We supply drive units to a big maker of automatic sliding doors, and at every yearly price round they ask for less. I want a gearmotor of our own for them: motor, gearing, belt pulley and position encoder in one unit that bolts into the header over the door. It moves two leaves of up to 100 kg each. Plan on 20,000 a year. It's a middle-priced product and cost matters a lot, but a unit that fails over a shop entrance costs us the account.

Their header and controller are fixed. Room is 400 mm along the header, 130 across it and 150 out from the mounting face, leads aside, and no more than 6 kg. Two M10 bolts at 25 N m hold it, 127 mm apart along the header and 10.5 across. The pulley's axis stands square to the mounting face, 50 mm along from the first bolt toward the second, and 4 across, away from the second. The belt is HTD 8M, 20 wide, its middle 117.5 off the face. The controller gives reversible 90 V DC on two wires plus earth, limited to 7.2 A, and 5 V for a two-channel encoder. We need 186 W from the motor, 6.8 N m rated at the pulley with 400 N of belt load on it, at least 0.65 m/s, and 0.5 m/s² with both leaves. It runs 40% of the time, down to -20 °C. Position has to be good to 1 mm of belt. With the power off, people must be able to push the door open, so the drive may add 60 N at most. Under 55 dB(A) at a metre, and a million cycles of a metre's opening.

We have lathes, mills, presses, winding and an assembly line. Around us are foundries, forges, sheet metal shops, plastic and rubber moulders, extruders, sinterers, gear cutters, heat treaters, platers and board assemblers.

The designer's answer:

## What the door asks of the belt

Two leaves make 200 kg. At 0.5 m/s² they need 100 N, and rolling drag at an assumed 2% of their weight adds 39 N. With 6.8 N m at the pulley, its pitch radius can't pass 6.8 / 0.139 = 49 mm. The leaves hang on the track, so the shaft carries only the belt's 400 N.

A million cycles of 1 m each way are 2,000 km of belt.

## Fitting a motor into 150 mm of depth

| Layout | At the brief's limits | Result |
|---|---|---|
| Motor on the pulley's axis, spur gears | 139 mm tube + 27 mm pulley = 166 mm before any gears | too deep |
| Direct drive | 6.8 N m is 5.7 times this motor's torque; at the same rotor diameter the 80 mm core grows to about 450 mm | too long |
| Bevel pair, motor along the header | 10 and 82 teeth at module 1 make an 82 mm ring gear; both gears need shimming | fits, but larger and harder to quieten |
| Worm pair, motor along the header | 55.7 mm wheel, one stage | chosen |

The two-wire supply settles the motor type: a brushed permanent-magnet motor needs no commutation electronics.

## A worm that people can push backwards

The worm has five starts and the wheel 41 teeth: 8.2 to 1. The lead angle is 15.25°. At a friction of 0.08 the friction angle is about 4.9°, so the wheel can drive the worm. A single start at the same module and diameter would have a lead angle of 3.0° and lock the door.

The same friction gives tan 15.25° / tan 20.1° = 74% forwards. Output torque is 1.20 × 8.2 × 0.74 = 7.3 N m, or 17 N m at the current limit. Worm thrust is then 17 / 0.02656 = 640 N.

The motor is rated at 3.1 A because of the seals: at 2.9 A the pulley would get 6.8 N m before their drag, with no margin. At an assumed 0.2 N per mm of lip and a friction of 0.5, the worm's seal drags by 0.023 N m, which is 0.14 at the pulley, and the output seal by 0.06. That leaves 7.3 - 0.2 = 7.1 N m.

A hardened, polished steel worm runs on a bronze wheel. The wheel is throated, so that the flanks meet on lines. Estimated contact stress is 190 MPa rated and 280 MPa peak, still to be proved on test.

## Pulley and belt speed

The motor turns at 1,570 rpm and the pulley at 191. Twenty-eight teeth move 224 mm a turn: 0.71 m/s and at least 6.8 / 0.03565 = 190 N. The rotor acts like about 25 kg at the belt, so the start needs 225 × 0.5 + 39 = 152 N.

The pulley is nylon for cost, moulded round a sintered steel hub that takes the cross pin. At 17 N m the pin sees 17 / 0.017 = 1 kN at each shear plane; its double-shear rating is 17.5 kN. One belt flange is separate, so that the teeth can leave their mould. It is welded on.

## 186 W from 90 V

Twenty-four coils of 31 turns and 1.72 mWb a pole give 1,488 × 0.00172 / 2π = 0.41 V s. At 1,570 rpm that is 67 V; 3.1 A through 6.6 ohms adds 20 V, and the brushes take the rest. Shaft power is 1.20 × 164.4 = 197 W.

The tube is the magnets' return path. Half the flux through 5 mm of wall over 108 mm is 1.6 T. A 4 mm wall would need 2.0 T, well into saturation. The core's slots are skewed by one slot pitch against cogging. The ferrite is a high-coercivity grade, for the current limit in frost.

Sixteen magnet poles pass two Hall latches on the motor's tail (the latches aren't in the model yet). That makes 32 edges a turn, or 224 / (8.2 × 32) = 0.85 mm of belt.

## The bolt that lands in the coupling

The header puts the second bolt through the coupling's chamber. A solid column in the casting walls it off, about 3.5 mm clear of the coupling. The slide can't reach behind this column, so a pocket from below cores the wall there. Only about 1.5 mm of metal stays between bolt hole and chamber.

At 25 N m an M10 pulls about 12.5 kN. The hollow foot has some 234 mm², so it bears 53 MPa.

## Bearings, thrust and seals

The belt acts 37.5 mm beyond the upper output bearing, on a span of 65.5 mm. That bearing takes 400 × 103 / 65.5 = 629 N, and about 750 N with the tooth load. A 6904, good for about 6.4 kN, lasts some 600 million turns; the duty is 9 million.

A 6002 takes the worm's thrust both ways, and a 698 floats in the nose. Even under 640 N throughout, the 6002 lasts some 250 million turns; its duty is 73 million. Three M4 screws at 1.2 N m pull with about 4.5 kN. The clamp plate's rim may bear on the housing, but at least half reaches the 6002: 2.2 kN against 640 N. The armature runs in two 6201, with a wave washer behind the rear one. Its float can only move the encoder magnet away from the board.

Lip seals and O-rings hold the grease in the gear chamber. A jaw coupling joins the two shafts in a dry chamber and takes up end tolerances.

## Materials and processes at 20,000 a year

| Pieces | Material | Process | What it asks of the shape |
|---|---|---|---|
| Gear housing, wheel cover, retainer, front plate, rear shield | A380 | die casting, machined seats | draft, even walls, 0.4 mm stock |
| Motor tube | S235 | sawn tube, bored, painted | registers inside stock tube |
| Armature and output shafts | C45 | turned, output's seal track hardened, ground | steps falling toward the ends |
| Worm shaft | 16MnCr5 | turned, case-hardened, ground, polished | starts cut on the lathe |
| Worm wheel | phosphor bronze | turned, broached, plunge-hobbed | hob shaped like the worm |
| Laminations; clamp plate; brush boxes | M400-50A; S355; brass C260 | stamped | constant thickness |
| Coupling hubs, pulley hub | sintered steel | pressed, sintered | no undercuts along the press |
| Pulley and its flange | PA6-GF30 | moulded; teeth milled parallel | draft, milling stock |
| Spacer, end insulators, brush plate | PBT-GF30 V0 | moulded | gates clear of fits |
| Encoder cover; spider; grommet | PC-ABS V0; TPU; EPDM | moulded | draft; a tapered shut-off at the cover's notch |
| Magnet hub | 11SMnPb30 | turned | one chucking |
| Brush springs | stainless 304 | coiled | |
| Encoder board | FR4 | etched, reflowed | |

Bearings, seals, rings, screws, magnets, brushes, commutator, slot insulation and plugs are bought.

## Leads

The 6 mm power lead enters the rear shield through a strain relief bushing. Two cores feed the brush boxes and the third earths the shield. The 5 mm encoder lead, with 5 V and two channels on four strands, leaves the cover through a bonded grommet. Different keyed plugs keep the two apart.

## Assembly and service

The motor is built from its rear shield: brush gear, armature, tube with magnets, front plate, two tie bolts, then encoder and coupling half. In the gearbox, shaft and wheel go in first, then the cover. The worm is screwed in through the wheel's throat and clamped. The output is turned until the jaws drop in, four screws join the halves, and the pulley is pinned on.

The motor comes off without opening the gears. New brushes mean stripping the motor, because the pins that park them come out only with the tube off. This stays open: unless the brushes outlast the million cycles on test, the motor needs outside brush caps.

## Check against the brief

| Target | Verdict |
|---|---|
| 400 × 130 × 150 mm | met: 347 × 117 × 135 |
| 6 kg | met by estimate: about 5 kg |
| Bolts, pulley axis, belt | places met: bolts 127 × 10.5 mm apart, axis 50 × 4 from the first, belt's middle at 117.5; 23 mm between flanges for the 20 mm belt. 25 N m not yet shown at the thin wall |
| 90 V, 7.2 A, 186 W | to be tested: 197 W by calculation, 6% over |
| 6.8 N m | to be tested: 7.3 by calculation at a friction of 0.08, less about 0.2 of seal drag, is 7.1 |
| 400 N belt load | met by calculation: bearing as above; 15 N m bends the 20 mm shaft by 19 MPa, under a tenth of C45's fatigue strength |
| 0.65 m/s | to be tested: 0.71 by calculation at rated torque, 9% over |
| 0.5 m/s² | met by calculation: 152 N of 190 |
| 1 mm position | met by calculation when new: a 0.85 mm step, 0.27 mm of gear backlash and about 0.13 mm from the 6002's end play at the belt put it within ±0.7; worn, to be tested |
| 60 N to push by hand | estimated at 30 to 45 N; to be tested |
| 40% running | to be tested; winding loss 63 W while running |
| -20 °C, 55 dB(A) | to be tested |
| A million cycles | output and thrust bearings met by calculation; gear wear, seals and brushes to be tested: 5 mm of wear must last 6,900 km of commutator |
| Cost | not costed |

The weak spots are the thin wall at the second bolt, brush life and access, and a rated torque that hangs on the worm's friction.

Release waits for the Hall latches' places on the encoder board, the thin wall's stress at 25 N m, a costing at 20,000 a year and the table's tests. Two of these are run at 3.1 A: the pulley's torque with both seals in, and the winding's heat at 40% running. If either fails, the 53 mm left along the header can take a longer core.

design.py (build123d, millimetres) builds the pieces and their assembly, and ends with product, the parts list, where each made piece names the folder of its shop programs. Its other words: bodies: what moves as one, the first standing still; joins: how the copies of a body hold; joints: a tree, each at 0 in the pose drawn; flexible: thin and springy; couples: gears, screws, belts and cables; springs: their two ends; cables: drawn only; order: each copy with the way it comes from, and how far; show: about six seconds of the product at work; stands: false if it is held, hung or bolted down; mounted: what a wall, door or bench holds; set: formed after fitting; part_of: the larger machine; yearly: how many are made in a year; spec: the ratings, loads, sizes and flows of such a product; drives: what moves each axis. Part 1 of 3:

FILE: design.py
"""Right-angle worm gearmotor of an automatic sliding door: 90 V DC, 186 W, 8.2 to 1, with belt pulley and encoder.

X runs along the motor from the front end of its tube, Z along the output shaft. Names that end in _X are places
along the motor; names that end in _Z are heights over the motor's axis."""

import math
from functools import cache

from build123d import *


STOCK = 0.4  # on cast faces that are machined
DRAFT, CORE_DRAFT, SHORT_DRAFT = 1, 1.2, 3  # degrees: tall outer walls, deep cores, ribs and pockets
SHUT_OFF = 4  # degrees, where a mould's halves shut on each other along the pull
LEAD_IN, EDGE_BREAK = 0.5, 0.5
PILOT_PLAY = 0.04  # comes off each spigot
RIB, BLEND, SMALL_BLEND = 2.5, 1.5, 0.8
M3_CLEAR, M4_CLEAR, M5_CLEAR = 3.4, 4.5, 5.5
PITCH = {2.5: 0.45, 3: 0.5, 4: 0.7, 5: 0.8}  # ISO metric coarse

# Ball bearings to ISO 15, those of the motor shielded and greased for life: bore, outside, width, inner ring's outside
B6201, B6002, B698 = (12, 32, 10, 18.4), (15, 32, 9, 20.4), (8, 19, 6, 11.5)
B6003, B6904, B6904_BALL = (17, 35, 10, 22.8), (20, 37, 9, 25.6), 4.76
JOURNAL_FIT = 0.008  # k5 in the inner rings; the outer rings slide into seats of H7
# Lip seals to DIN 3760: shaft, bore, width. Each track is hard, ground and smaller than the bearing that passes over it, and a cone leads the lip on
WORM_SEAL, OUTPUT_SEAL, SEAL_CONE = (12, 22, 7), (20, 30, 7), 20

# Worm set. The wheel is throated, so the flanks meet on lines: 190 MPa at the rated torque and 280 at the peak (ISO/TR 14521), where its bronze bears 425.
# The lead angle is well over the angle of friction: without power the drive takes 30 to 45 N at the belt, and the door slides by hand.
# The hardened worm's flanks are lapped and polished, not thread-ground
MODULE, STARTS, WHEEL_TEETH, LEAD_ANGLE, PRESSURE_ANGLE, BACKLASH = 1.25, 5, 41, 15.25, 20, 0.2
RATIO = WHEEL_TEETH / STARTS
WORM_PITCH_D = MODULE * STARTS / math.sin(math.radians(LEAD_ANGLE))
WHEEL_PITCH_D = MODULE * WHEEL_TEETH / math.cos(math.radians(LEAD_ANGLE))
WORM_LEAD = math.pi * WORM_PITCH_D * math.tan(math.radians(LEAD_ANGLE))
FLANK_SLOPE = math.tan(math.radians(PRESSURE_ANGLE)) / math.cos(math.radians(LEAD_ANGLE))  # in the worm's axial section
WORM_D, WORM_ROOT_D, WORM_L = WORM_PITCH_D + 2 * MODULE, WORM_PITCH_D - 2.5 * MODULE, 26
THROAT_R, HOB_R = WORM_PITCH_D / 2 - MODULE, WORM_PITCH_D / 2 + 1.25 * MODULE  # the wheel's tips and roots, about the worm's axis
WHEEL_D, WHEEL_FACE, WHEEL_BEVEL, WHEEL_HUB_D, WHEEL_HUB_L, WHEEL_BORE = 55.7, 10, (2.7, 1.8), 30, 22, 20
WHEEL_X, WHEEL_Y = -119, 38  # the output axis
KEY_B, KEY_L, KEY_T1, KEY_T2 = 6, 20, 3.5, 2.8  # DIN 6885 A 6 x 6 x 20

# Gear housing
SQUARE, SQUARE_R, FLANGE_SCREWS = 82, 3, 70
FLANGE_X, FLANGE_BACK_X = -12, -20.5
CHAMBER_D, CHAMBER_END_D, CHAMBER_END_X = 58.5, 56, -71.5
TUNNEL_D, TUNNEL_END_X, NOSE_D, NOSE_X = 35.5, -158.5, 29.5, -179
LOBE_W, LOBE_REACH, LOBE_X = 10, 24.5, -90.5
GUSSET_T, GUSSET_REACH, GUSSET_X = 4, 40, -41
DRUM_D, DRUM_FLOOR_Z = 63.5, -27.5
BOSS_D, BOSS_Z, CAP_D, CAP_Z = 43, -37.5, 37.5, -43.5
RIM_Z, COVER_Z, RIM_R = 32.5, 42.5, 34
LUG_R, LUG_CIRCLE_R, LUG_ANGLE = 5.5, 36.5, 30
WEB_T, WEB_Y, WALL_Y, WALL_TOP_Z, LOW_RIB_Y, LOW_RIB_Z = 5, 35, 45.2, 29, 34, -42
STEP_REACH, STEP_FLARE = 45, 10  # of the die's step under the rim, from the output axis and in degrees
POSTS = [(-169, 34), (-42, 23.5)]
POST_W, POST_R, FOOT_Z, POST_TOP_Z, POST_HOLE = 24, 2.5, -44, 30, 10.5  # through holes for M10 bolts, ISO 273 fine at their waist; the bolts take 25 N m
AXIS_HEIGHT = -FOOT_Z
POST_NICKS, POST_NICK_W = 8, 1.2
EJECTOR_D, FLANGE_BOSS_Y = 9, 25
EJECTORS = [(-77, 32, 40), (-170, 18, POST_TOP_Z), (-103.5, -8.5, 39), (FLANGE_BACK_X, FLANGE_BOSS_Y, 41.3), (FLANGE_BACK_X, -FLANGE_BOSS_Y, 41.3)]
MOUTH_D, MOUTH_L = 53, 4  # register for the motor
RETAINER_X, WORM_BEARING_X = -54.5, -69  # the clamp plate's seat and the bearing's shoulder
RETAINER_SCREW_R, RETAINER_SCREW_ANGLES, RETAINER_THREAD = 20.2, (90, 180, 270), 9.5  # one in each lobe, tightened to 1.2 N m
RETAINER_SCREWS = [polar(RETAINER_SCREW_R, angle) for angle in RETAINER_SCREW_ANGLES]
CLAMP_SEAT_R, CLAMP_SEAT_Y, CLAMP_SEAT_CORNER = 24.9, 13.5, 8
COLUMN_X, COLUMN_Y, COLUMN_WAY_R = -31, 14.5, 16.35  # the near post runs solid through the coupling chamber and walls its bolt off
POCKET_X, POCKET_Y, POCKET_L, POCKET_W, POCKET_LIP_Z = -60.5, 18.8, 11.5, 6.5, -10  # the slide can't reach behind that column, so the wall is cored from below
TUNNEL_BORE, NOSE_MOUTH_X, NOSE_SEAT_X, NOSE_BEARING_X = 29.5, -155.5, -168, -166
DRUM_BORE, DRUM_BORE_L, LOW_BEARING_Z = 60, 8, -34.5
NICHE_W, NICHE_Z, POST_CORE, POST_CORE_Y = 13, 20, 12, 0.6
HOUSING_WALL = 3

# Wheel cover
COVER_T = 8
COVER_SPIGOT_L, COVER_BOSS_D, COVER_BOSS_L, COVER_LIP_D = 7, 43, 12, 23
TOP_BEARING_Z, TOP_SHIM, END_FLOAT = COVER_Z - 11, (27, 36.9, 0.5), 0.1  # the shim is picked to leave this float at most
TOP_SHOULDER_Z = TOP_BEARING_Z + B6904[2] + TOP_SHIM[2] + END_FLOAT
TOP_SEAL_Z = TOP_SHOULDER_Z + LEAD_IN
# O-rings, squeezed by a fifth: bore, cord, the groove's root diameter and width, its middle below the seat
COVER_O_RING, RETAINER_O_RING = (56, 2, 56.9, 2.5, 3.6), (29, 1.5, 29.6, 2, 3.2)  # the retainer's lies deep, under a land that bears the clamp plate

# Bearing retainer and jaw coupling
RETAINER_BOSS_D, RETAINER_L, RETAINER_RECESS_D, RETAINER_LIP_D = 27.5, 7, 26, 16
RETAINER_PILOT = RETAINER_X - WORM_BEARING_X - B6002[2]  # it bears on the outer ring
RETAINER_NIP = 0.2  # its shoulder stands this far over the seat, more than the tolerances take: the plate always clamps the ring
RECESS_Z = 3 - RETAINER_PILOT  # room for shim and circlip; the seal's seat begins here
SEAL_FLOOR_Z = RECESS_Z + LEAD_IN + WORM_SEAL[2]
CLAMP_T, CLAMP_R, CLAMP_INSIDE_R, CLAMP_ARM = 2, 24.5, 14.1, 6
HUB_D, HUB_L, HUB_BORE, HUB_FLAT, JAW_L, JAW_ROOT_R, JAWS = 26, 10, 10, 4, 9, 7.5, 3
SPIDER_T, SPIDER_LEG, SPIDER_SQUEEZE, SPIDER_HOLE = 9, 4.6, 0.15, 7
JAW_LEAD, JAW_LEAD_ANGLE, PUNCH_LAND = 1.5, 30, 0.2  # jaws and legs meet unseen, on these chamfers
HUB_GAP = SPIDER_T + 1  # the end play takes up the tolerances of motor and gearbox
WORM_HUB_X = -46.5
MOTOR_HUB_X = WORM_HUB_X + 2 * HUB_L + HUB_GAP
SET_SCREW_L = 8

# Worm shaft and output shaft
WORM_BODY_D, NOSE_SHOULDER_D, CLIP_LAND = 18, 10.5, 1.3
CLIP_15, CLIP_20 = (14.3, 1, 1.1), (19, 1.2, 1.3)  # DIN 471: groove diameter, ring thickness, groove width
WORM_SHIM, WHEEL_SHIM = (15.05, 21, 0.5), (20.05, 28, 1)  # DIN 988, picked so that each circlip stands against its groove's far wall without play
WORM_CLIP_X = WORM_BEARING_X + B6002[2] + WORM_SHIM[2]
WORM_TRACK_X = WORM_CLIP_X + CLIP_15[1] + CLIP_LAND
COLLAR_D, WHEEL_SEAT_D, TRACK_D = 22, 19.98, 19.92
WHEEL_Z = -WHEEL_FACE / 2
WHEEL_CLIP_Z = WHEEL_Z - WHEEL_SHIM[2] - CLIP_20[1]
SHAFT_TOP_Z, CENTRE_HOLE_D, SMALL_CENTRE_D = 91, 4, 2.5

# Pulley for an HTD 8M belt, 20 wide
PULLEY_Z, PULLEY_W, PULLEY_D, PULLEY_FLANGE_T, PULLEY_INSIDE_D = 60, 27, 75, 2, 57
BELT_PITCH, PULLEY_TEETH, BELT_LINE, GROOVE_R, GROOVE_DEPTH, TOOTH_R = 8, 28, 0.686, 2.65, 3.5, 0.8
PULLEY_TIP_R = BELT_PITCH * PULLEY_TEETH / (2 * math.pi) - BELT_LINE
PULLEY_HUB_D, PULLEY_RIBS, PULLEY_RIB_T, PULLEY_RIB_TOP, RING_RIB_R, PULLEY_TURN = 26, 8, 1.6, 22, 18.5, -3
FLARE_R, FLARE = 35.5, 0.6  # the flanges open outward from the teeth's tips
TOOTH_STOCK = (0.15, 0.38)  # the teeth are moulded with draft, and then milled parallel as ISO 13050 asks
PULLEY_WEB, PULLEY_WEB_T, PULLEY_STEP_D = 7, 3, 61
WELD_STOCK, WELD_LEAD = 0.12, 0.8  # the loose flange's shear joint: this much melts off both step and bore, and a cone leads the flange on and traps the flash
# The pin bears on a steel hub, whose notched collar is moulded into the web: 8 MPa on the nylon at the peak torque
PULLEY_BORE, PULLEY_HUB_L, NOTCHED_D, NOTCHED_Z, NOTCHED_L, NOTCHES, NOTCH_R = 17, 25, 32, 2, 6, 16, 1.5
PIN_D, PIN_L, PIN_HEIGHT, PIN_ANGLE, PIN_WAY_D = 5, 28, 14.5, 67.5, 6  # ISO 8752
PUNCH_WAY_D = 4.5

# Motor
TUBE_D, TUBE_L = 80, 139
TUBE_WALL, REGISTER_D, SPIGOT_L, SPIGOT_INSIDE_R = 5, 72.5, 3, 33  # the wall carries the magnets' flux under its knee
BRUSH_ROOM_L = 25  # the rear register runs on over the brush gear
STAKE_ANGLE, STAKE_W, STAKE_L, STAKE_DEPTH = 55, 3.5, 4.5, 0.8  # the tube's two keys
STAKE_PLAY = 0.3  # in the notches that take them: half a degree
STAKE_RELIEF = 0.5  # the keys stay off the notches' floors, so that the shields seat on the tube's ends alone
TAIL_TURN = -8  # tie bolts, magnets, brushes and encoder are clocked so about the axis
TIE_R, TIE_L, TIE_BOSS_D = 32, 160, 9.5
SHIELD_T, STANDOFF = 7, 4.5
SHIELD_WALL, BEARING_BOSS_R, SHAFT_HOLE_D = 2.4, 19.5, 14
# The wave washer holds the armature forward on a shoulder, so its float can only take the encoder's magnet away from the board
FRONT_BEARING_X, REAR_BEARING_X, WAVE_HIGH = -8, TUBE_L - 7, 1.6
PLATE_WALL, GEAR_SPIGOT_L, PLATE_RING_R = 3, 3, 28
MAGNET_X, MAGNET_L, MAGNET_T, MAGNET_ARC, GLUE = 12, 90, 7, 120, 0.05  # of a high-coercivity grade, which keeps its flux at the current limit in frost
REGISTER_L, SPACER_T, SPACER_BORE, SPACER_RIB_T, FINGER_L = 5, 1.6, 56, 2.2, 5  # the spacer stays clear of the front plate's spigot
GATE_FLAT = 1  # on the spacer's rim: it keeps the gate's vestige off the tube
# Armature
SHAFT_D, SHAFT_FIT, STACK_COLLAR_D, STACK_COLLAR_L, TAIL_D, TAIL_SHOULDER_D = 16, 0.03, 18, 1.5, 8, 10
STACK_X, LAMINATIONS, LAMINATION_T, STACK_D = 17, 160, 0.5, 54.8
STACK_L = LAMINATIONS * LAMINATION_T
SLOTS, TOOTH_W, SLOT_ROOT_R, SLOT_TOP_R, SLOT_MOUTH, LINER_T, LINER_PLAY = 12, 4.2, 13.5, 25, 2.5, 0.25, 0.05
SKEW = 360 / SLOTS  # by one slot over the stack, so that the motor doesn't cog
WEDGE_W, WEDGE_T = 6.4, 0.5  # it laps the liner by 1.9 on each side of the mouth
WEDGE_R = SLOT_TOP_R - LINER_PLAY - LINER_T - WEDGE_T - 0.02
INSULATOR_T, INSULATOR_D, INSULATOR_GRIP, SLEEVE_D, SLEEVE_L, END_TURN_L = 1.5, 54, 4.7, 20.5, 13, 10.5
LINER_L = STACK_L + 2 * INSULATOR_T
COMMUTATOR_X, COMMUTATOR_L, COMMUTATOR_D, COMMUTATOR_BORE, BAR_T, HOOK_L, HOOK_H = 110, 20, 30, 15, 2.5, 4, 2.5
BARS = 2 * SLOTS  # 7.5 V from bar to bar
# Brush gear
BRUSH_PLATE_X, BRUSH_PLATE_T, BRUSH_PLATE_D, BRUSH_PLATE_HOLE = 127.5, 1.5, 68, 33  # the tube's rear key passes over its rim; the boxes' live tabs stay 2 off the earthed bearing boss
PLATE_SCREW_R, PLATE_SCREW_ANGLE, SMALL_BOSS_D = 27, 150, 7.5
BRUSH_A, BRUSH_B, BRUSH_L, BRUSH_PLAY, BRUSH_LIFT = 6, 10, 11, 0.1, 2  # lifted, they let the rear bearing pass
PARK_R, PARK_D = 24, 1.2  # a fitter's pin through box and brush holds it lifted until the armature is in
BOX_T, BOX_IN_R, BOX_OUT_R, TAB_W, TAB_RS, TAB_HEAD_W, TAB_HEAD_H = 0.5, 16.5, 33.5, 2.5, (20.5, 29), 4, 1
BOX_WALL_R, FLAP_GAP, PIGTAIL_R, TAB_L = BOX_OUT_R - 1.5, 1, 24, BRUSH_PLATE_T + TAB_HEAD_H * TAB_HEAD_W / TAB_W
PIGTAIL_WAY, PIGTAIL_WAY_W = (BOX_IN_R, PIGTAIL_R + BRUSH_LIFT), 2  # open at the box's mouth, where the brush goes in
SPRING_D, SPRING_WIRE, SPRING_COILS, SPRING_FREE = 5.5, 0.4, 7, 17
SPRING_L = BOX_OUT_R - COMMUTATOR_D / 2 - BRUSH_L
EARTH_R, EARTH_ANGLE, EARTH_X, EARTH_WAY_D, CORE_WAY_D = 26, 122, 124.5, 9.5, 11
EARTH_THREAD, PLATE_THREAD, BOARD_THREAD = 9, 8, 5.1
# Encoder
CAN_D, CAN_H, CAN_STEP, CAN_SCREW_R, CAN_LOBE_W, CAN_PAD_W, CAN_PAD_R = 42, 20, 1.6, 25.5, 12, 17, 25.5
CAN_WALL, CAN_WELL_D = 2, 7.5
BOARD_D, BOARD_T, BOARD_HOLE, BOARD_SCREW_R, BOARD_SCREW_CLEAR, SOCKET_R = 35.5, 1.6, 12, 14.3, 2.7, 13.5
BOARD_STANDOFF = 5
RING_D, RING_BORE, RING_T, RING_POLES, RING_X, HALL_R = 21, 11, 3, 16, 155.2, 8.8  # about 20 mT at the latches, which switch at 4 or less
RING_HUB_D, RING_HUB_T, RING_THREAD = 20, 1.4, 8
SHORT_SCREW_L, LOCK_WASHER = 8, (4.1, 7.6, 0.9)  # M4 for the earth; DIN 127 B
SHIELD_BACK_X = TUBE_L + SHIELD_T
BOARD_X = SHIELD_BACK_X + BOARD_STANDOFF
# Leads
POWER_D, SIGNAL_D, CORE_D, STRAND_D, PIGTAIL_D = 6, 5, 1.8, 1, 1
BUSH_R, BUSH_ANGLE, BUSH_HOLE, BUSH_FLATS, BUSH_HEAD_D, BUSH_HEAD_T, BUSH_L = 26.5, 50, 11.1, 10, 14.1, 6, 15
OUTLET_ANGLE, OUTLET_SLANT, OUTLET_HEIGHT, GROMMET_W, GROMMET_LIP, GROMMET_SQUEEZE = 140, 30, 10.5, 9, 0.8, 0.25
BAND_X, BAND_W, BAND_T, BAND_ANGLE, BAND_REACH, BAND_R = 75.5, 5, 0.8, 36, 57, 8
LABEL_T = 0.1

ON_FLOOR = (Align.CENTER, Align.CENTER, Align.MIN)
HANGING = (Align.CENTER, Align.CENTER, Align.MAX)


def lean(height, degrees):
    return abs(height) * math.tan(math.radians(degrees))


def outline(*corners):
    """A face through corners (u, v), or (u, v, radius) where one is rounded."""
    turn = sum(a[0] * b[1] - b[0] * a[1] for a, b in zip(corners, corners[1:] + corners[:1]))
    with BuildSketch() as face:
        Polygon(*[c[:2] for c in (corners if turn > 0 else corners[::-1])], align=None)
        for u, v, *radius in corners:
            if radius:
                fillet(face.vertices().sort_by_distance((u, v, 0))[0], radius[0])
    return face.sketch


def half_section(*corners):
    """Half a section (radius, z), to be revolved about Z."""
    return Plane.XZ * outline(*corners)


def peg(d, start, end, draft=SHORT_DRAFT):
    """A drafted boss or core pin along Z, d across at its free end."""
    with BuildPart() as part:
        revolve(half_section((0, start), (d / 2 + lean(end - start, draft), start), (d / 2, end), (0, end)), Axis.Z)
    return part.part


def radial_rib(inner, outer, start, end, thick=RIB, draft=SHORT_DRAFT / 2):
    """A drafted rib along X that rises from start to its free edge at end."""
    foot = thick / 2 + lean(end - start, draft)
    with BuildPart() as part:
        extrude(Plane.YZ.offset(inner) * outline((-foot, start), (foot, start), (thick / 2, end), (-thick / 2, end)), outer - inner)
    return part.part


def tapped(d, depth):
    """A blind tapped hole down from z = 0: the thread, then the tap drill's room and point."""
    core, floor = (d - PITCH[d]) / 2, depth + 2 * PITCH[d]
    with BuildPart() as part:
        revolve(half_section((0, 0), (d / 2, 0), (d / 2, -depth), (core, -depth), (core, -floor), (0, -floor - lean(core, 20))), Axis.Z)
    return part.part


def ring(bore, outside, length):
    with BuildPart() as part:
        Cylinder(outside / 2, length, align=ON_FLOOR)
        Cylinder(bore / 2, length, align=ON_FLOOR, mode=Mode.SUBTRACT)
    return part.part


def between_centres(profile, d=SMALL_CENTRE_D):
    """A shaft's half section with a centre hole in each end."""
    start, end, r = profile[0][1], profile[-1][1], d / 2
    return half_section((0, start + lean(r, 60)), (r, start), *profile, (r, end), (0, end - lean(r, 60)))


def seat(d, mouth, floor):
    """A bored seat along Z with its lead-in."""
    way = math.copysign(1, floor - mouth)
    with BuildPart() as part:
        revolve(half_section((0, mouth), (d / 2 + LEAD_IN, mouth), (d / 2, mouth + way * LEAD_IN), (d / 2, floor), (0, floor)), Axis.Z)
    return part.part


# ---------------------------------------------------------------- gearbox


def lug_outline(grow=0):
    """The wheel chamber's rim and its cover: three screw lugs joined to a circle by tangents."""
    swing = math.degrees(math.acos((RIM_R - LUG_R) / LUG_CIRCLE_R))
    with BuildSketch() as face:
        with BuildLine():
            for k in range(3):
                a = LUG_ANGLE + 120 * k
                lug = [Vector(polar(LUG_CIRCLE_R, a)) + Vector(polar(LUG_R + grow, a + s)) for s in (-swing, 0, swing)]
                ThreePointArc(*lug)
                ThreePointArc(*[polar(RIM_R + grow, a + s) for s in (swing, 60, 120 - swing)])
                Line(polar(RIM_R + grow, a - swing), lug[0])
                Line(lug[2], polar(RIM_R + grow, a + swing))
        make_face()
    return face.sketch


def motor_flange():
    half, slope = SQUARE / 2, lean(SQUARE / 2, DRAFT) / 2
    with BuildPart() as flange:
        corners = [(half + slope, 0), (half - slope, half, SQUARE_R), (slope - half, half, SQUARE_R)]
        extrude(Plane.YZ.offset(FLANGE_X + STOCK) * outline(*corners, *[(-y, -z, *r) for y, z, *r in corners]), -12)
        extrude(Plane.XZ * outline((0, -half), (0, half), (FLANGE_BACK_X + slope, half), (FLANGE_BACK_X - slope, 0, 150), (FLANGE_BACK_X + slope, -half)),
            SQUARE, both=True, mode=Mode.INTERSECT)
    return flange.part


def screw_lobes():
    root = LOBE_W / 2 + lean(LOBE_REACH, DRAFT)
    with BuildPart() as lobes:
        with BuildSketch(Plane.YZ.offset(CHAMBER_END_X + 1)):
            with PolarLocations(0, 3, 90, 270):
                add(outline((0, -root), (LOBE_REACH, -LOBE_W / 2, LOBE_W / 2 - 0.3), (LOBE_REACH, LOBE_W / 2, LOBE_W / 2 - 0.3), (0, root)))
        extrude(amount=LOBE_X - CHAMBER_END_X - 3)
        back = LOBE_X + lean(30, 2)
        extrude(Plane.XZ * outline((back, -30), (LOBE_X, 0), (back, 30), (LOBE_X - 5, 30), (LOBE_X - 5, -30)), 30, both=True, mode=Mode.SUBTRACT)
    return lobes.part


def gusset():
    """A rib from the flange down to the coupling chamber, on the +Y side."""
    foot, way = GUSSET_T / 2 + lean(16, 1.5), Vector(GUSSET_X - FLANGE_BACK_X, CHAMBER_D / 2 - 0.5 - GUSSET_REACH, 0)
    with BuildPart() as rib:
        face = outline((GUSSET_REACH - 16, -foot), (GUSSET_REACH, -GUSSET_T / 2, 1.7), (GUSSET_REACH, GUSSET_T / 2, 1.7), (GUSSET_REACH - 16, foot))
        extrude(Plane.YZ.offset(FLANGE_BACK_X + 0.6) * face, way.length + 4, dir=way)
    return rib.part


def parting_step():
    """The die's parting steps up to the rim's underside on this block, which begins beside the far post and flares to take in the lug."""
    left, right, back = POSTS[0][0] + POST_W / 2 - 0.5, WHEEL_X + STEP_REACH, WHEEL_Y + STEP_REACH
    plan = outline((left + lean(WALL_Y, STEP_FLARE), 0), (right, 0), (right, back), (left - lean(back - WALL_Y, STEP_FLARE), back))
    with BuildPart() as step:
        extrude(plan, RIM_Z, taper=SHUT_OFF)
        extrude(plan, -WEB_T)
    return step.part


def open_side():
    """Where the rim overhangs the wheel chamber, the die's lower half forms the wall."""
    with BuildPart() as room:
        for y, draft, way in ((WALL_Y, DRAFT, -1), (WHEEL_Y, SHUT_OFF, 1)):
            knee, back = y + lean(WALL_TOP_Z, draft), WHEEL_Y + STEP_REACH  # over the wall to the far post, steel shuts on steel
            side = outline((y - lean(WEB_T, draft), -WEB_T), (knee, WALL_TOP_Z), (knee + lean(RIM_Z - WALL_TOP_Z, SHUT_OFF), RIM_Z), (back, RIM_Z), (back, -WEB_T))
            extrude(Plane.YZ.offset(WHEEL_X) * side, STEP_REACH + POST_W, dir=(way, 0, 0))
        add(parting_step(), mode=Mode.INTERSECT)
    return room.part


def wheel_chamber():
    foot = lug_outline(lean(COVER_Z, DRAFT))
    with BuildPart() as drum:
        extrude(Pos(WHEEL_X, WHEEL_Y) * foot, COVER_Z + STOCK, taper=DRAFT)
        extrude(Pos(WHEEL_X, WHEEL_Y) * foot, -WEB_T / 2, taper=SHORT_DRAFT)
        low, top = -WEB_T / 2, WALL_TOP_Z
        neck, wall = [Plane.YZ.offset(POSTS[0][0] + 8) * outline((WALL_Y - 4.5, low), *face, (WALL_Y - 3.8, top)) for face in (
            [(WALL_Y - lean(low, DRAFT), low), (WALL_Y, 0), (WALL_Y - lean(top, DRAFT), top)], [(WALL_Y + 1, low), (WALL_Y + 1, top)])]
        extrude(neck, 14)  # to the far post; its draft turns round at the parting's step
        add(extrude(wall, 14, mode=Mode.PRIVATE) & parting_step())
        add(open_side(), mode=Mode.SUBTRACT)
        r, step = DRUM_D / 2, SHORT_DRAFT
        body = half_section(
            (0, RIM_Z + 1), (r + lean(RIM_Z + 1, DRAFT), RIM_Z + 1), (r - lean(DRUM_FLOOR_Z, DRAFT), DRUM_FLOOR_Z, 2),
            (BOSS_D / 2 + lean(DRUM_FLOOR_Z - BOSS_Z, step) / 2, DRUM_FLOOR_Z, 1), (BOSS_D / 2 - lean(DRUM_FLOOR_Z - BOSS_Z, step) / 2, BOSS_Z, 1.2),
            (CAP_D / 2, BOSS_Z, 0.8), (CAP_D / 2 - lean(BOSS_Z - CAP_Z, step), CAP_Z, 1.5), (0, CAP_Z))
        revolve(Pos(WHEEL_X, WHEEL_Y) * body, Axis((WHEEL_X, WHEEL_Y, 0), (0, 0, 1)))
    return drum.part


def post():
    with BuildPart() as part:
        for end in (POST_TOP_Z, FOOT_Z):
            with BuildSketch():
                RectangleRounded(POST_W, POST_W, POST_R)
            extrude(amount=end, taper=DRAFT)
        ends = part.faces().sort_by(Axis.Z)
        fillet(ends[0].edges() + ends[-1].edges(), 1)
    return part.part


def ejector_boss(x, y, top):
    return Pos(x, y) * peg(EJECTOR_D - 0.3, 0, top, DRAFT)


def post_hole():
    with BuildPart() as pin:
        add(peg(POST_HOLE, POST_TOP_Z, 0, 1.4))
        with BuildSketch(Plane.XY.offset(FOOT_Z)):  # square from the foot up, so that the corners are cored out
            with Locations((0, POST_CORE_Y)):
                RectangleRounded(POST_CORE + 2 * lean(FOOT_Z, CORE_DRAFT), POST_CORE + 2 * lean(FOOT_Z, CORE_DRAFT), 3)
        extrude(amount=-FOOT_Z, taper=CORE_DRAFT)
        with Locations((0, 0, POST_TOP_Z)), PolarLocations(POST_HOLE / 2 + lean(POST_TOP_Z, 1.4), POST_NICKS, 180 / POST_NICKS):
            Box(2, POST_NICK_W, 0.6, align=HANGING)  # nicks round the mouth
    return pin.part


def wheel_core():
    """The room for the wheel and its lower bearing, as cast"""
    top, floor, r, b = COVER_Z + STOCK, DRUM_FLOOR_Z + HOUSING_WALL, DRUM_BORE / 2 - 0.3, B6003[1] / 2 - 0.3
    shoulder, relief = LOW_BEARING_Z + STOCK, B6003[1] / 2 - 2.5
    with BuildPart() as core:
        revolve(half_section(
            (0, top), (r, top), (r - lean(top - floor, CORE_DRAFT), floor, 1.5), (b, floor), (b - lean(floor - shoulder, 1.7), shoulder), (relief, shoulder),
            (relief - lean(6, SHORT_DRAFT), CAP_Z + HOUSING_WALL, 1.5), (0, CAP_Z + HOUSING_WALL)), Axis.Z)
    return Pos(WHEEL_X, WHEEL_Y) * core.part


@cache
def worm_core():
    """The room for coupling, worm and their bearings, as the slide casts it"""
    mouth, face, shoulder, floor = FLANGE_X + STOCK, RETAINER_X + STOCK, WORM_BEARING_X + STOCK, CHAMBER_END_X + HOUSING_WALL + 0.5
    r, b, n, boss = MOUTH_D / 2 - 0.3, B6002[1] / 2 - 0.3, B698[1] / 2 - 0.3, B6002[1] / 2 + 3
    with BuildPart() as core:
        revolve(half_section((0, mouth), (r, mouth), (r - lean(floor - mouth, CORE_DRAFT), floor, 1.5), (boss + 0.6, floor, 1.5), (boss, face), (0, face)), Axis.Z)
        for angle in RETAINER_SCREW_ANGLES:
            with PolarLocations(0, 1, angle):
                add(radial_rib(boss - 2, r + 2, floor - 1, face, 9, SHORT_DRAFT), mode=Mode.SUBTRACT)  # the screw's boss
                add(Pos(RETAINER_SCREW_R) * peg(2.4, face + 0.5, floor + 0.5, 1.5))  # cored, then drilled
        column = half_section((COLUMN_Y - lean(COLUMN_X - floor, CORE_DRAFT), floor - 1), (r + 2, floor - 1), (r + 2, COLUMN_X), (COLUMN_Y, COLUMN_X, 1.5))
        extrude(column, r + 2, both=True, mode=Mode.SUBTRACT)
        revolve(half_section(
            (0, COLUMN_X + 1), (COLUMN_WAY_R + lean(COLUMN_X + 1 - face, DRAFT), COLUMN_X + 1), (COLUMN_WAY_R, face), (b, face - 2.4),  # the lead-in is cast
            (b - lean(face - shoulder, 1.2), shoulder), (TUNNEL_BORE / 2, shoulder),
            (TUNNEL_BORE / 2 - lean(NOSE_MOUTH_X - shoulder, DRAFT), NOSE_MOUTH_X, 1), (n + 0.8, NOSE_MOUTH_X), (n, NOSE_MOUTH_X - 0.8),
            (n - lean(NOSE_X + HOUSING_WALL - NOSE_MOUTH_X, DRAFT), NOSE_X + HOUSING_WALL + 0.5, 1.5),
            (0, NOSE_X + HOUSING_WALL + 0.5)), Axis.Z)
    return Plane.YZ * core.part


def flange_pockets():
    """They core the flange out behind its bosses and ribs"""
    with BuildPart() as pockets:
        with BuildSketch(Plane.YZ.offset(FLANGE_X + STOCK)):
            with GridLocations(2 * FLANGE_BOSS_Y, 55, 2, 2):
                SlotOverall(19, 5.5, rotation=90)
            with PolarLocations((SQUARE + MOUTH_D) / 4, 4):
                SlotOverall(22, 5.5, rotation=90)
        extrude(amount=-6.5, taper=SHORT_DRAFT)
        fillet(pockets.faces().group_by(Axis.X)[0].edges(), 1)
    return pockets.part


def column_pocket():
    r = CHAMBER_END_D / 2
    with BuildPart() as pocket:
        for wide, top in ((POCKET_W, r), (2 * POCKET_W, POCKET_LIP_Z)):  # the wider part leaves no feather edge
            with BuildSketch(Plane.XY.offset(-r)):
                with Locations((POCKET_X, POCKET_Y)):
                    RectangleRounded(POCKET_L, wide, 2, align=(Align.CENTER, Align.MIN))
            extrude(amount=r + top, taper=DRAFT)
        with BuildSketch(Plane.YZ):
            Circle(r - HOUSING_WALL)
            Rectangle(3 * r, r, align=(Align.CENTER, Align.MAX))
        extrude(amount=CHAMBER_END_X, mode=Mode.INTERSECT)
    return pocket.part


def lug_niche():
    """A second slide cores the wall out under the lug that stands over the worm"""
    back, depth = WHEEL_Y - DRUM_D / 2 - 1, 13
    with BuildPart() as niche:
        for y, grow in ((back, 0), (back - depth, 2 * lean(depth, SHORT_DRAFT))):
            with BuildSketch(Plane.XZ.offset(-y)):
                with Locations((WHEEL_X, (NICHE_Z + RIM_Z) / 2)):
                    RectangleRounded(NICHE_W + grow, RIM_Z - NICHE_Z - 0.6 + grow, 2 + grow / 2)
        loft(ruled=True)
    return niche.part


@cache
def gear_housing_casting():
    crown = 5  # degrees of draft on the faces that are square to the worm
    with BuildPart() as casting:
        add(motor_flange())
        revolve(Rot(X=45) * outline(
            (FLANGE_BACK_X + 2, 0), (FLANGE_BACK_X + 2, CHAMBER_D / 2), (CHAMBER_END_X + 0.5, CHAMBER_END_D / 2, 2),
            (CHAMBER_END_X + 0.5 - lean((CHAMBER_END_D - TUNNEL_D) / 2, crown), TUNNEL_D / 2, 1),
            (TUNNEL_END_X, TUNNEL_D / 2, 1.5), (TUNNEL_END_X - lean((TUNNEL_D - NOSE_D) / 2, crown), NOSE_D / 2, 0.8),
            (NOSE_X + lean(NOSE_D / 2, crown) - 0.5, NOSE_D / 2 - 0.3, 3), (NOSE_X - 0.5, 0)), Axis.X)
        fillet(casting.edges(Select.NEW), BLEND)
        add(screw_lobes())
        fillet(casting.edges(Select.NEW), 1)
        for angle in (90, 180, 270):
            add(gusset(), rotation=(angle, 0, 0))
            fillet(casting.edges(Select.NEW), BLEND)
        add(wheel_chamber())
        fillet(casting.edges(Select.NEW), 2)
        for body in (Pos(*POSTS[1]) * post(), ejector_boss(*EJECTORS[2])):
            add(body)
            fillet(casting.edges(Select.NEW), BLEND)
        far_x, far_y = POSTS[0]
        extrude(outline((far_x - 3, 0), (far_x - 3, far_y - 8), (far_x + 8, WALL_Y - 2), (WHEEL_X - 20, WALL_Y - 2), (WHEEL_X - 20, 0)), WEB_T / 2, both=True)
        fillet(casting.edges(Select.NEW), SMALL_BLEND)
        extrude(outline((WHEEL_X + 25, 0), (WHEEL_X + 25, WHEEL_Y - 1), (CHAMBER_END_X, WEB_Y), (POSTS[1][0] - 8, WEB_Y),
            (FLANGE_BACK_X + 1, SQUARE / 2 - 1), (FLANGE_BACK_X + 1, 0)), WEB_T / 2, both=True)
        add(Pos(*POSTS[0]) * post())
        with Locations((0, LOW_RIB_Y)):
            add(radial_rib(far_x + 8, WHEEL_X - 15, 0, LOW_RIB_Z, 3, DRAFT))  # from the far post to the bearing boss
        add([ejector_boss(*boss) for boss in EJECTORS[:2] + EJECTORS[3:]])
        with Locations((0, EJECTORS[0][1] + 1)):
            add(radial_rib(WHEEL_X + 31, EJECTORS[0][0], 0, EJECTORS[0][2] - 0.5, 3, DRAFT))  # ties the tall ejector boss to the chamber
        with Locations(Location(EJECTORS[1][:2] + (0,), 90)):
            add(radial_rib(0, EJECTOR_D / 2 + 2, 0, POST_TOP_Z - 1.2, 7.4, DRAFT))  # and the far one to its post
        add([wheel_core(), worm_core(), flange_pockets(), column_pocket(), lug_niche()], mode=Mode.SUBTRACT)
        with Locations((WHEEL_X, WHEEL_Y)), PolarLocations(LUG_CIRCLE_R, 3, LUG_ANGLE):
            add(peg(2.4, COVER_Z + STOCK, RIM_Z - 1, 1.5), mode=Mode.SUBTRACT)  # cored, then drilled
        with Locations(*POSTS):
            add(post_hole(), mode=Mode.SUBTRACT)
    return casting.part


def make_gear_housing():
    with BuildPart() as housing:
        add(gear_housing_casting())
        with Locations((WHEEL_X, WHEEL_Y, COVER_Z)):
            Cylinder(LUG_CIRCLE_R + LUG_R + 1, 1, align=ON_FLOOR, mode=Mode.SUBTRACT)  # the cover's seat
            with PolarLocations(LUG_CIRCLE_R, 3, LUG_ANGLE):
                Cylinder(2, COVER_Z - RIM_Z + 1, align=HANGING, mode=Mode.SUBTRACT)  # M4
        with Locations((WHEEL_X, WHEEL_Y)):
            add([seat(DRUM_BORE, COVER_Z, COVER_Z - DRUM_BORE_L), seat(B6003[1], DRUM_FLOOR_Z + HOUSING_WALL, LOW_BEARING_Z)], mode=Mode.SUBTRACT)
        with Locations(Plane.YZ.offset(FLANGE_X)):
            Box(SQUARE + 2, SQUARE + 2, 1, align=ON_FLOOR, mode=Mode.SUBTRACT)  # the motor's seat
            with GridLocations(FLANGE_SCREWS, FLANGE_SCREWS, 2, 2):
                Cylinder(2, FLANGE_X - FLANGE_BACK_X + 1, align=HANGING, mode=Mode.SUBTRACT)  # M4
        with BuildSketch(Plane.YZ.offset(RETAINER_X)) as clamp_seat:
            Circle(CLAMP_SEAT_R)
            with Locations((CLAMP_SEAT_Y, 0)):
                Rectangle(MOUTH_D, MOUTH_D, align=(Align.MIN, Align.CENTER), mode=Mode.SUBTRACT)
            fillet(clamp_seat.vertices().group_by(Axis.X)[-1], CLAMP_SEAT_CORNER)
        extrude(amount=1, mode=Mode.SUBTRACT)
        with Locations(Plane.YZ.offset(RETAINER_X)), Locations(*RETAINER_SCREWS):
            add(tapped(4, RETAINER_THREAD), mode=Mode.SUBTRACT)
        with Locations(Plane.YZ):
            add(seat(MOUTH_D, FLANGE_X, FLANGE_X - MOUTH_L), mode=Mode.SUBTRACT)
        for d, floor, mouth in ((B6002[1], WORM_BEARING_X, RETAINER_X), (B698[1], NOSE_SEAT_X, NOSE_MOUTH_X)):
            with Locations(Plane.YZ.offset(floor)):
                Cylinder(d / 2, mouth - floor, align=ON_FLOOR, mode=Mode.SUBTRACT)
    return housing.part


def wheel_cover_casting():
    """z = 0 is the face that seats on the housing."""
    spigot, boss, b, s = DRUM_BORE / 2, COVER_BOSS_D / 2, B6904[1] / 2 - STOCK, OUTPUT_SEAL[1] / 2 - STOCK
    shoulder, lip, roof = TOP_SHOULDER_Z - COVER_Z - STOCK, TOP_SEAL_Z + OUTPUT_SEAL[2] - COVER_Z - STOCK, COVER_T - HOUSING_WALL
    with BuildPart() as casting:
        extrude(Pos(Z=-STOCK) * lug_outline(), COVER_T + STOCK, taper=2)
        fillet(casting.faces().sort_by(Axis.Z)[-1].edges(), 1)
        revolve(half_section((0, 0), (spigot + 1.5, 0), (spigot + 1.5, -STOCK), (spigot + 0.55, -STOCK, 0.6), (spigot + 0.3, -COVER_SPIGOT_L - STOCK),
            (boss - 0.3, -COVER_SPIGOT_L - STOCK), (boss - 0.5, -COVER_BOSS_L - STOCK), (0, -COVER_BOSS_L - STOCK)), Axis.Z)
        revolve(half_section((boss - 0.3, -COVER_SPIGOT_L - STOCK), (boss + 0.3, roof, 1.5), (spigot - 4.2, roof, 1.5), (spigot - 3.6, -COVER_SPIGOT_L - STOCK)),
            Axis.Z, mode=Mode.SUBTRACT)
        with PolarLocations(0, 6, LUG_ANGLE):
            add(radial_rib(boss - 1, spigot - 2.5, roof + 1, 2 - COVER_SPIGOT_L))
        fillet(casting.edges(Select.NEW), SMALL_BLEND)
        revolve(half_section(
            (0, -COVER_BOSS_L - STOCK), (b + 0.15, -COVER_BOSS_L - STOCK), (b - 0.3, shoulder, 0.8), (s + 0.1, shoulder), (s - 0.25, lip, 0.8), (0, lip)),
            Axis.Z, mode=Mode.SUBTRACT)
    return casting.part


def o_ring_groove(o_ring, r):
    """The groove's corners in a spigot of radius r, from the seat outward."""
    root, width, middle = o_ring[2:]
    return [(r, width / 2 - middle), (root / 2, width / 2 - middle), (root / 2, -width / 2 - middle), (r, -width / 2 - middle)]


def make_wheel_cover():
    r, shoulder = (DRUM_BORE - PILOT_PLAY) / 2, TOP_SHOULDER_Z - COVER_Z
    with BuildPart() as cover:
        add(wheel_cover_casting())
        revolve(half_section(
            (45, 0), (r, 0), *o_ring_groove(COVER_O_RING, r), (r, 0.8 - COVER_SPIGOT_L), (r - 0.8, -COVER_SPIGOT_L),
            (COVER_BOSS_D / 2 + 2, -COVER_SPIGOT_L), (COVER_BOSS_D / 2 + 2, -COVER_BOSS_L), (0, -COVER_BOSS_L), (0, -15), (45, -15)), Axis.Z, mode=Mode.SUBTRACT)
        add([seat(B6904[1], -COVER_BOSS_L, shoulder), seat(OUTPUT_SEAL[1], shoulder, TOP_SEAL_Z + OUTPUT_SEAL[2] - COVER_Z)], mode=Mode.SUBTRACT)
        Cylinder(COVER_LIP_D / 2, COVER_T, align=ON_FLOOR, mode=Mode.SUBTRACT)
        with PolarLocations(LUG_CIRCLE_R, 3, LUG_ANGLE):
            Cylinder(M4_CLEAR / 2, COVER_T, align=ON_FLOOR, mode=Mode.SUBTRACT)
    return cover.part


def bearing_retainer_casting():
    """z = 0 is level with the clamp plate's seat in the housing"""
    pilot, s, lip, shoulder = -RETAINER_PILOT - STOCK, WORM_SEAL[1] / 2 - STOCK, SEAL_FLOOR_Z - STOCK, RETAINER_NIP + STOCK
    with BuildPart() as casting:
        revolve(half_section(
            (RETAINER_RECESS_D / 2 - 0.25, pilot), (B6002[1] / 2 + 0.25, pilot), (B6002[1] / 2 + 0.45, shoulder),
            (RETAINER_BOSS_D / 2 + 0.4, shoulder, 0.6), (RETAINER_BOSS_D / 2 + 0.2, RETAINER_L, 1), (0, RETAINER_L), (0, lip),
            (s - 0.25, lip, 0.8), (s + 0.1, RECESS_Z - STOCK), (RETAINER_RECESS_D / 2 - 0.4, RECESS_Z - STOCK, 0.6)), Axis.Z)
    return casting.part


def make_bearing_retainer():
    """It carries the worm's seal, and passes the clamp plate's force on to the thrust bearing's outer ring."""
    r, boss, far = (B6002[1] - PILOT_PLAY) / 2, RETAINER_BOSS_D / 2, B6002[1]
    with BuildPart() as retainer:
        add(bearing_retainer_casting())
        revolve(half_section(
            (far, RETAINER_L), (boss - LEAD_IN, RETAINER_L), (boss, RETAINER_L - LEAD_IN), (boss, RETAINER_NIP), (r, RETAINER_NIP), *o_ring_groove(RETAINER_O_RING, r),
            (r, 0.3 - RETAINER_PILOT), (r - 0.3, -RETAINER_PILOT), (0, -RETAINER_PILOT), (0, -RETAINER_PILOT - 1), (far, -RETAINER_PILOT - 1)), Axis.Z, mode=Mode.SUBTRACT)
        add([seat(RETAINER_RECESS_D, -RETAINER_PILOT, RECESS_Z), seat(WORM_SEAL[1], RECESS_Z, SEAL_FLOOR_Z)], mode=Mode.SUBTRACT)
        Cylinder(RETAINER_LIP_D / 2, RETAINER_L, align=ON_FLOOR, mode=Mode.SUBTRACT)
    return retainer.part


def clamp_plate_corners():
    """A horseshoe that opens toward the near post."""
    half = [(-CLAMP_R, CLAMP_R, CLAMP_R - 0.1), (CLAMP_ARM, CLAMP_R, 4), (CLAMP_ARM, CLAMP_INSIDE_R, 1.5), (-CLAMP_INSIDE_R, CLAMP_INSIDE_R, CLAMP_INSIDE_R - 0.1)]
    return half + [(u, -v, radius) for u, v, radius in reversed(half)]


def make_clamp_plate():
    with BuildPart() as plate:
        extrude(outline(*clamp_plate_corners()), CLAMP_T)
        with Locations(*RETAINER_SCREWS):
            Cylinder(M4_CLEAR / 2, CLAMP_T, align=ON_FLOOR, mode=Mode.SUBTRACT)
    return plate.part


def cone_length(large, small):
    """Of the cone that leads a seal's lip from one diameter up to another."""
    return lean((large - small) / 2, 90 - SEAL_CONE)


def worm_shaft_profile():
    """Corners (radius, x) from the nose to the coupling."""
    nose, journal, track, drive = (B698[0] + JOURNAL_FIT) / 2, (B6002[0] + JOURNAL_FIT) / 2, WORM_SEAL[0] / 2, (HUB_BORE - PILOT_PLAY) / 2
    start, shoulder, end, body, rise = NOSE_BEARING_X - 1, NOSE_BEARING_X + B698[2], WORM_HUB_X + HUB_L - 0.5, WORM_BODY_D / 2, (WORM_D - WORM_BODY_D) / 4
    left, right = WHEEL_X - WORM_L / 2, WHEEL_X + WORM_L / 2
    return [
        (nose - LEAD_IN, start), (nose, start + LEAD_IN), (nose, shoulder), (NOSE_SHOULDER_D / 2, shoulder), (NOSE_SHOULDER_D / 2, shoulder + 4), (body, shoulder + 10),
        (body, left - rise), (WORM_D / 2, left + rise), (WORM_D / 2, right - rise), (body, right + rise), (body, WORM_BEARING_X),
        (journal, WORM_BEARING_X), (journal, WORM_TRACK_X - 0.3), (journal - 0.3, WORM_TRACK_X), (track, WORM_TRACK_X),
        (track, WORM_HUB_X - cone_length(2 * track, 2 * drive)), (drive, WORM_HUB_X), (drive, end - LEAD_IN), (drive - LEAD_IN, end)]


def worm_gap(radius):
    """Width along the axis of the worm's groove at a radius."""
    return WORM_LEAD / STARTS / 2 + (2 * radius - WORM_PITCH_D) * FLANK_SLOPE


def make_worm_shaft():
    """Along Z, with z as the motor's x"""
    profile, root, top = worm_shaft_profile(), WORM_ROOT_D / 2, WORM_D / 2 + 0.3
    with BuildPart() as groove:
        with BuildLine():
            Helix(WORM_LEAD, WORM_LEAD, WORM_PITCH_D / 2)
        with BuildSketch(Plane.XZ):
            add(outline((root, -worm_gap(root) / 2), (top, -worm_gap(top) / 2), (top, worm_gap(top) / 2), (root, worm_gap(root) / 2)))
        sweep(is_frenet=True)
    with BuildPart() as shaft:
        revolve(between_centres(profile), Axis.Z)
        for start in range(STARTS):
            for turn in (-1.5, -0.5, 0.5):
                with Locations(Location((0, 0, WHEEL_X + turn * WORM_LEAD), (0, 0, 180 + 360 * start / STARTS))):
                    add(groove.part, mode=Mode.SUBTRACT)
        with Locations((0, 0, WORM_CLIP_X + CLIP_15[1] - CLIP_15[2])):
            add(ring(CLIP_15[0], WORM_D, CLIP_15[2]), mode=Mode.SUBTRACT)
        with Locations((0, HUB_FLAT - PILOT_PLAY, WORM_HUB_X)):
            Box(HUB_D, HUB_D, HUB_L, align=(Align.CENTER, Align.MIN, Align.MIN), mode=Mode.SUBTRACT)
    return shaft.part


def wheel_flank(z, y, side):
    """The wheel's flank is rolled out by the worm's. Gives the radius and angle that the worm's point makes, y from its axis and z beside the wheel's middle."""
    r, screw, pitch = math.hypot(y, z), WORM_LEAD / (2 * math.pi), WHEEL_PITCH_D / 2
    along = screw * math.atan2(z, y) + side * (WORM_LEAD / STARTS - worm_gap(r) + BACKLASH) / 2
    touch = (y - WHEEL_Y + pitch) / (screw * z / r**2 + side * FLANK_SLOPE * y / r)  # here its normal passes through the pitch point
    return math.hypot(touch, WHEEL_Y - y), math.degrees(math.atan2(touch, WHEEL_Y - y) - (touch - along) / pitch)


def wheel_gap(z):
    """A tooth gap on +X, in the plane z beside the wheel's middle."""
    rim, tip, root = WHEEL_Y - WHEEL_D / 2 - 0.2, math.sqrt((WORM_D / 2) ** 2 - z**2), WHEEL_Y - math.sqrt(HOB_R**2 - z**2)
    left, right = [[wheel_flank(z, tip + (rim - tip) * k / 4, side) for k in range(5)] for side in (-1, 1)]
    with BuildSketch(Plane.XY.offset(z)) as face:
        with BuildLine():
            for flank in (left, right):
                Spline(*[polar(*point) for point in flank])
                Bezier(polar(*flank[0]), polar(root, flank[0][1]), polar(root, (left[0][1] + right[0][1]) / 2))  # the root's fillet
            Line(polar(*left[-1]), polar(*right[-1]))
        make_face()
    return face.sketch

def make_worm_wheel():
    """z = 0 is its underside, and a tooth stands on -Y"""
    rim, hub, middle, (drop, bevel) = WHEEL_D / 2, WHEEL_HUB_D / 2, WHEEL_FACE / 2, WHEEL_BEVEL
    with BuildPart() as gap:
        loft([wheel_gap(k * (middle + 0.1) / 2) for k in range(-2, 3)])
    with BuildPart() as wheel:
        revolve(half_section((0, 0), (rim - drop, 0), (rim, bevel), (rim, WHEEL_FACE - bevel), (rim - drop, WHEEL_FACE),
            (hub, WHEEL_FACE), (hub, WHEEL_HUB_L - LEAD_IN), (hub - LEAD_IN, WHEEL_HUB_L), (0, WHEEL_HUB_L)), Axis.Z)
        with Locations((0, 0, middle)):
            Torus(WHEEL_Y, THROAT_R, mode=Mode.SUBTRACT)
            with PolarLocations(0, WHEEL_TEETH, 180 / WHEEL_TEETH - 90):
                add(gap.part, mode=Mode.SUBTRACT)
        add([seat(WHEEL_BORE, 0, WHEEL_HUB_L / 2), seat(WHEEL_BORE, WHEEL_HUB_L, WHEEL_HUB_L / 2)], mode=Mode.SUBTRACT)
        Box(WHEEL_BORE / 2 + KEY_T2, KEY_B, WHEEL_HUB_L, align=(Align.MIN, Align.CENTER, Align.MIN), mode=Mode.SUBTRACT)
    return wheel.part


def output_shaft_profile():
    """Corners (radius, z) from the lower bearing to the pulley's end; the seal's cone is also the pulley's stop."""
    low, top, seat_r, track, end = (B6003[0] + JOURNAL_FIT) / 2, (B6904[0] + JOURNAL_FIT) / 2, WHEEL_SEAT_D / 2, TRACK_D / 2, (PULLEY_BORE - PILOT_PLAY) / 2
    shoulder, collar, neck = LOW_BEARING_Z + B6003[2], WHEEL_Z + WHEEL_HUB_L, TOP_BEARING_Z + B6904[2]
    return [
        (low - LEAD_IN, LOW_BEARING_Z), (low, LOW_BEARING_Z + LEAD_IN), (low, shoulder), (seat_r - 0.3, shoulder), (seat_r, shoulder + 1), (seat_r, collar),
        (COLLAR_D / 2, collar), (COLLAR_D / 2, TOP_BEARING_Z), (top, TOP_BEARING_Z), (top, neck), (track, neck + 0.5),
        (track, PULLEY_Z), (end, PULLEY_Z + cone_length(2 * track, 2 * end)), (end, SHAFT_TOP_Z - LEAD_IN), (end - LEAD_IN, SHAFT_TOP_Z)]


def make_output_shaft():
    with BuildPart() as shaft:
        revolve(between_centres(output_shaft_profile(), CENTRE_HOLE_D), Axis.Z)
        with Locations((0, 0, WHEEL_CLIP_Z)):
            add(ring(CLIP_20[0], COLLAR_D, CLIP_20[2]), mode=Mode.SUBTRACT)
        with BuildSketch(Plane.YZ.offset(WHEEL_BORE / 2 - KEY_T1)):
            with Locations((0, WHEEL_Z + WHEEL_HUB_L / 2)):
                SlotOverall(KEY_L, KEY_B, rotation=90)
        extrude(amount=KEY_B, mode=Mode.SUBTRACT)
        with Locations((0, 0, PULLEY_Z + PIN_HEIGHT)):
            Cylinder(PIN_D / 2, COLLAR_D, rotation=(0, 90, 0), mode=Mode.SUBTRACT)
    return shaft.part


def belt_groove(stock=0):
    """A groove on +X, with stock on its faces: where the tip's circle ends, where nose and groove meet, and its floor, as (radius, angle)."""
    centre, reach = PULLEY_TIP_R - GROOVE_DEPTH + GROOVE_R, PULLEY_TIP_R - TOOTH_R
    swing = math.degrees(math.acos((centre**2 + reach**2 - (GROOVE_R + TOOTH_R) ** 2) / (2 * centre * reach)))
    flank = Vector(centre, 0) + (Vector(polar(reach, swing)) - Vector(centre, 0)).normalized() * (GROOVE_R - stock)
    return (PULLEY_TIP_R + stock, swing), (flank.length, math.degrees(math.atan2(flank.Y, flank.X))), (centre - GROOVE_R + stock, 0)


def belt_teeth(stock=0):
    """The toothed rim's outline, with a groove at the cross pin."""
    ((tip, swing), (flank, half), (floor, _)), nose = belt_groove(stock), TOOTH_R + stock
    with BuildSketch() as face:
        with BuildLine():
            for k in range(PULLEY_TEETH):
                a, step = PIN_ANGLE + 360 * k / PULLEY_TEETH, 360 / PULLEY_TEETH
                left, right = polar(flank, a - half), polar(flank, a + half)
                RadiusArc(polar(tip, a - swing), left, -nose)
                ThreePointArc(left, polar(floor, a), right)
                RadiusArc(right, polar(tip, a + swing), -nose)
                RadiusArc(polar(tip, a + swing), polar(tip, a + step - swing), -tip)
        make_face()
    return face.sketch


def notched_collar():
    with BuildSketch() as face:
        Circle(NOTCHED_D / 2)
        with PolarLocations(NOTCHED_D / 2, NOTCHES):
            Circle(NOTCH_R, mode=Mode.SUBTRACT)
        fillet(face.vertices().filter_by(lambda v: math.hypot(v.X, v.Y) > NOTCHED_D / 2 - 0.01), 0.6)
    return face.sketch


def pulley_hub_outside():
    with BuildPart() as hub:
        Cylinder(PULLEY_HUB_D / 2, PULLEY_HUB_L, align=ON_FLOOR)
        extrude(Pos(Z=NOTCHED_Z) * notched_collar(), NOTCHED_L)
    return hub.part


def pulley_hub_compact():
    """As sintered, with the cone that stops it on the shaft and with stock in its bore."""
    bore, cone = PULLEY_BORE / 2 - PUNCH_LAND, cone_length(TRACK_D, PULLEY_BORE)
    with BuildPart() as hub:
        add(pulley_hub_outside())
        revolve(half_section((0, 0), (TRACK_D / 2, 0), (PULLEY_BORE / 2, cone), (bore, cone), (bore, PULLEY_HUB_L), (0, PULLEY_HUB_L)), Axis.Z, mode=Mode.SUBTRACT)
    return hub.part


ACROSS_PULLEY = Plane((0, 0, PIN_HEIGHT), z_dir=(*polar(1, PIN_ANGLE), 0))  # its Z is the pin's axis


def reamed_pulley_hub():
    with BuildPart() as hub:
        add(pulley_hub_compact())
        Cylinder(PULLEY_BORE / 2, PULLEY_HUB_L, align=ON_FLOOR, mode=Mode.SUBTRACT)
    return hub.part


def make_pulley_hub():
    with BuildPart() as hub:
        add(reamed_pulley_hub())
        with Locations(ACROSS_PULLEY):
            add(seat(PIN_D, PULLEY_HUB_D / 2, -PULLEY_HUB_D), mode=Mode.SUBTRACT)
    return hub.part


@cache
def pulley_moulding():
    low, high, inside, hub = PULLEY_FLANGE_T, PULLEY_W - PULLEY_FLANGE_T, PULLEY_INSIDE_D / 2, PULLEY_HUB_D / 2
    deck, root, collar = PULLEY_WEB + PULLEY_WEB_T, PULLEY_WEB + PULLEY_WEB_T / 2, NOTCHED_D / 2 + PULLEY_WEB_T - 0.5
    with BuildPart() as pulley:
        loft([Pos(Z=z) * belt_teeth(stock) for z, stock in zip((low, high), TOOTH_STOCK)], ruled=True)
        revolve(half_section((0, high), (FLARE_R, high), (PULLEY_D / 2, high + FLARE), (PULLEY_D / 2 - 0.1, PULLEY_W, 0.8), (0, PULLEY_W)), Axis.Z)
        Cylinder(PULLEY_STEP_D / 2 + WELD_STOCK, low, align=ON_FLOOR)  # takes the loose flange
        revolve(half_section((0, PULLEY_W), (inside, PULLEY_W), (inside - lean(PULLEY_W - deck, DRAFT), deck, 1), (0, deck)), Axis.Z, mode=Mode.SUBTRACT)
        revolve(half_section((inside, 0), (inside - lean(PULLEY_WEB, DRAFT), PULLEY_WEB, 1), (collar + lean(PULLEY_WEB, DRAFT), PULLEY_WEB, 1), (collar, 0)), Axis.Z, mode=Mode.SUBTRACT)
        half, foot = PULLEY_RIB_T / 2, PULLEY_RIB_T / 2 + lean(PULLEY_RIB_TOP - root, DRAFT)
        revolve(half_section((RING_RIB_R - foot, root), (RING_RIB_R + foot, root), (RING_RIB_R + half, PULLEY_RIB_TOP), (RING_RIB_R - half, PULLEY_RIB_TOP)), Axis.Z)
        fillet(pulley.edges(Select.NEW), 1)
        for start, top in ((hub - 3, PULLEY_RIB_TOP), (collar - 1, 1)):
            with PolarLocations(0, PULLEY_RIBS):
                add(radial_rib(start, inside + 1, root, top, PULLEY_RIB_T, DRAFT))
            fillet(pulley.edges(Select.NEW), PULLEY_RIB_T / 2)
        Cylinder(hub - 2, PULLEY_W, align=ON_FLOOR, mode=Mode.SUBTRACT)
    return pulley.part


def make_pulley():
    with BuildPart() as pulley:
        add(pulley_moulding())
        add(pulley_hub_outside(), mode=Mode.SUBTRACT)
        add(ring(PULLEY_STEP_D, PULLEY_D, PULLEY_FLANGE_T), mode=Mode.SUBTRACT)  # melts off in the weld
        with BuildSketch(Plane.XY.offset(PULLEY_FLANGE_T)):
            Circle(PULLEY_D / 2)
            add(belt_teeth(), mode=Mode.SUBTRACT)
        extrude(amount=PULLEY_W - 2 * PULLEY_FLANGE_T, mode=Mode.SUBTRACT)
        with Locations(ACROSS_PULLEY):  # the way in for the pin, and for the punch that drives it out
            Cylinder(PIN_WAY_D / 2, PULLEY_D / 2, align=ON_FLOOR, mode=Mode.SUBTRACT)
            Cylinder(PUNCH_WAY_D / 2, PULLEY_D / 2, align=HANGING, mode=Mode.SUBTRACT)
    return pulley.part


def pulley_flange_moulding():
    bore = PULLEY_STEP_D / 2 - WELD_STOCK
    with BuildPart() as flange:
        revolve(half_section((bore, PULLEY_FLANGE_T - WELD_LEAD), (bore + WELD_LEAD, PULLEY_FLANGE_T), (FLARE_R, PULLEY_FLANGE_T),
            (PULLEY_D / 2, PULLEY_FLANGE_T - FLARE), (PULLEY_D / 2 - 0.1, 0, 0.8), (bore + lean(PULLEY_FLANGE_T - WELD_LEAD, DRAFT), 0)), Axis.Z)
    return flange.part


def make_pulley_flange():
    with BuildPart() as flange:
        add(pulley_flange_moulding())
        Cylinder(PULLEY_STEP_D / 2, PULLEY_FLANGE_T, align=ON_FLOOR, mode=Mode.SUBTRACT)  # melts off in the weld
    return flange.part


def drive_bore():
    with BuildSketch() as face:
        Circle(HUB_BORE / 2)
        with Locations((0, HUB_FLAT)):
            Rectangle(HUB_BORE, HUB_BORE, align=(Align.CENTER, Align.MIN), mode=Mode.SUBTRACT)
    return face.sketch


def jaws():
    """Three jaws; the first lies beside the flat, so that two hubs with their flats in line interlock."""
    with BuildSketch() as ring:
        Circle(HUB_D / 2)
        Circle(JAW_ROOT_R, mode=Mode.SUBTRACT)
        with PolarLocations(0, JAWS, 90):
            Rectangle(2 * HUB_D, SPIDER_LEG, mode=Mode.SUBTRACT)
        fillet(ring.vertices(), 0.6)
    return [ring.faces().sort_by_distance((*polar(HUB_D, 360 * k / JAWS), 0))[0] for k in range(JAWS)]
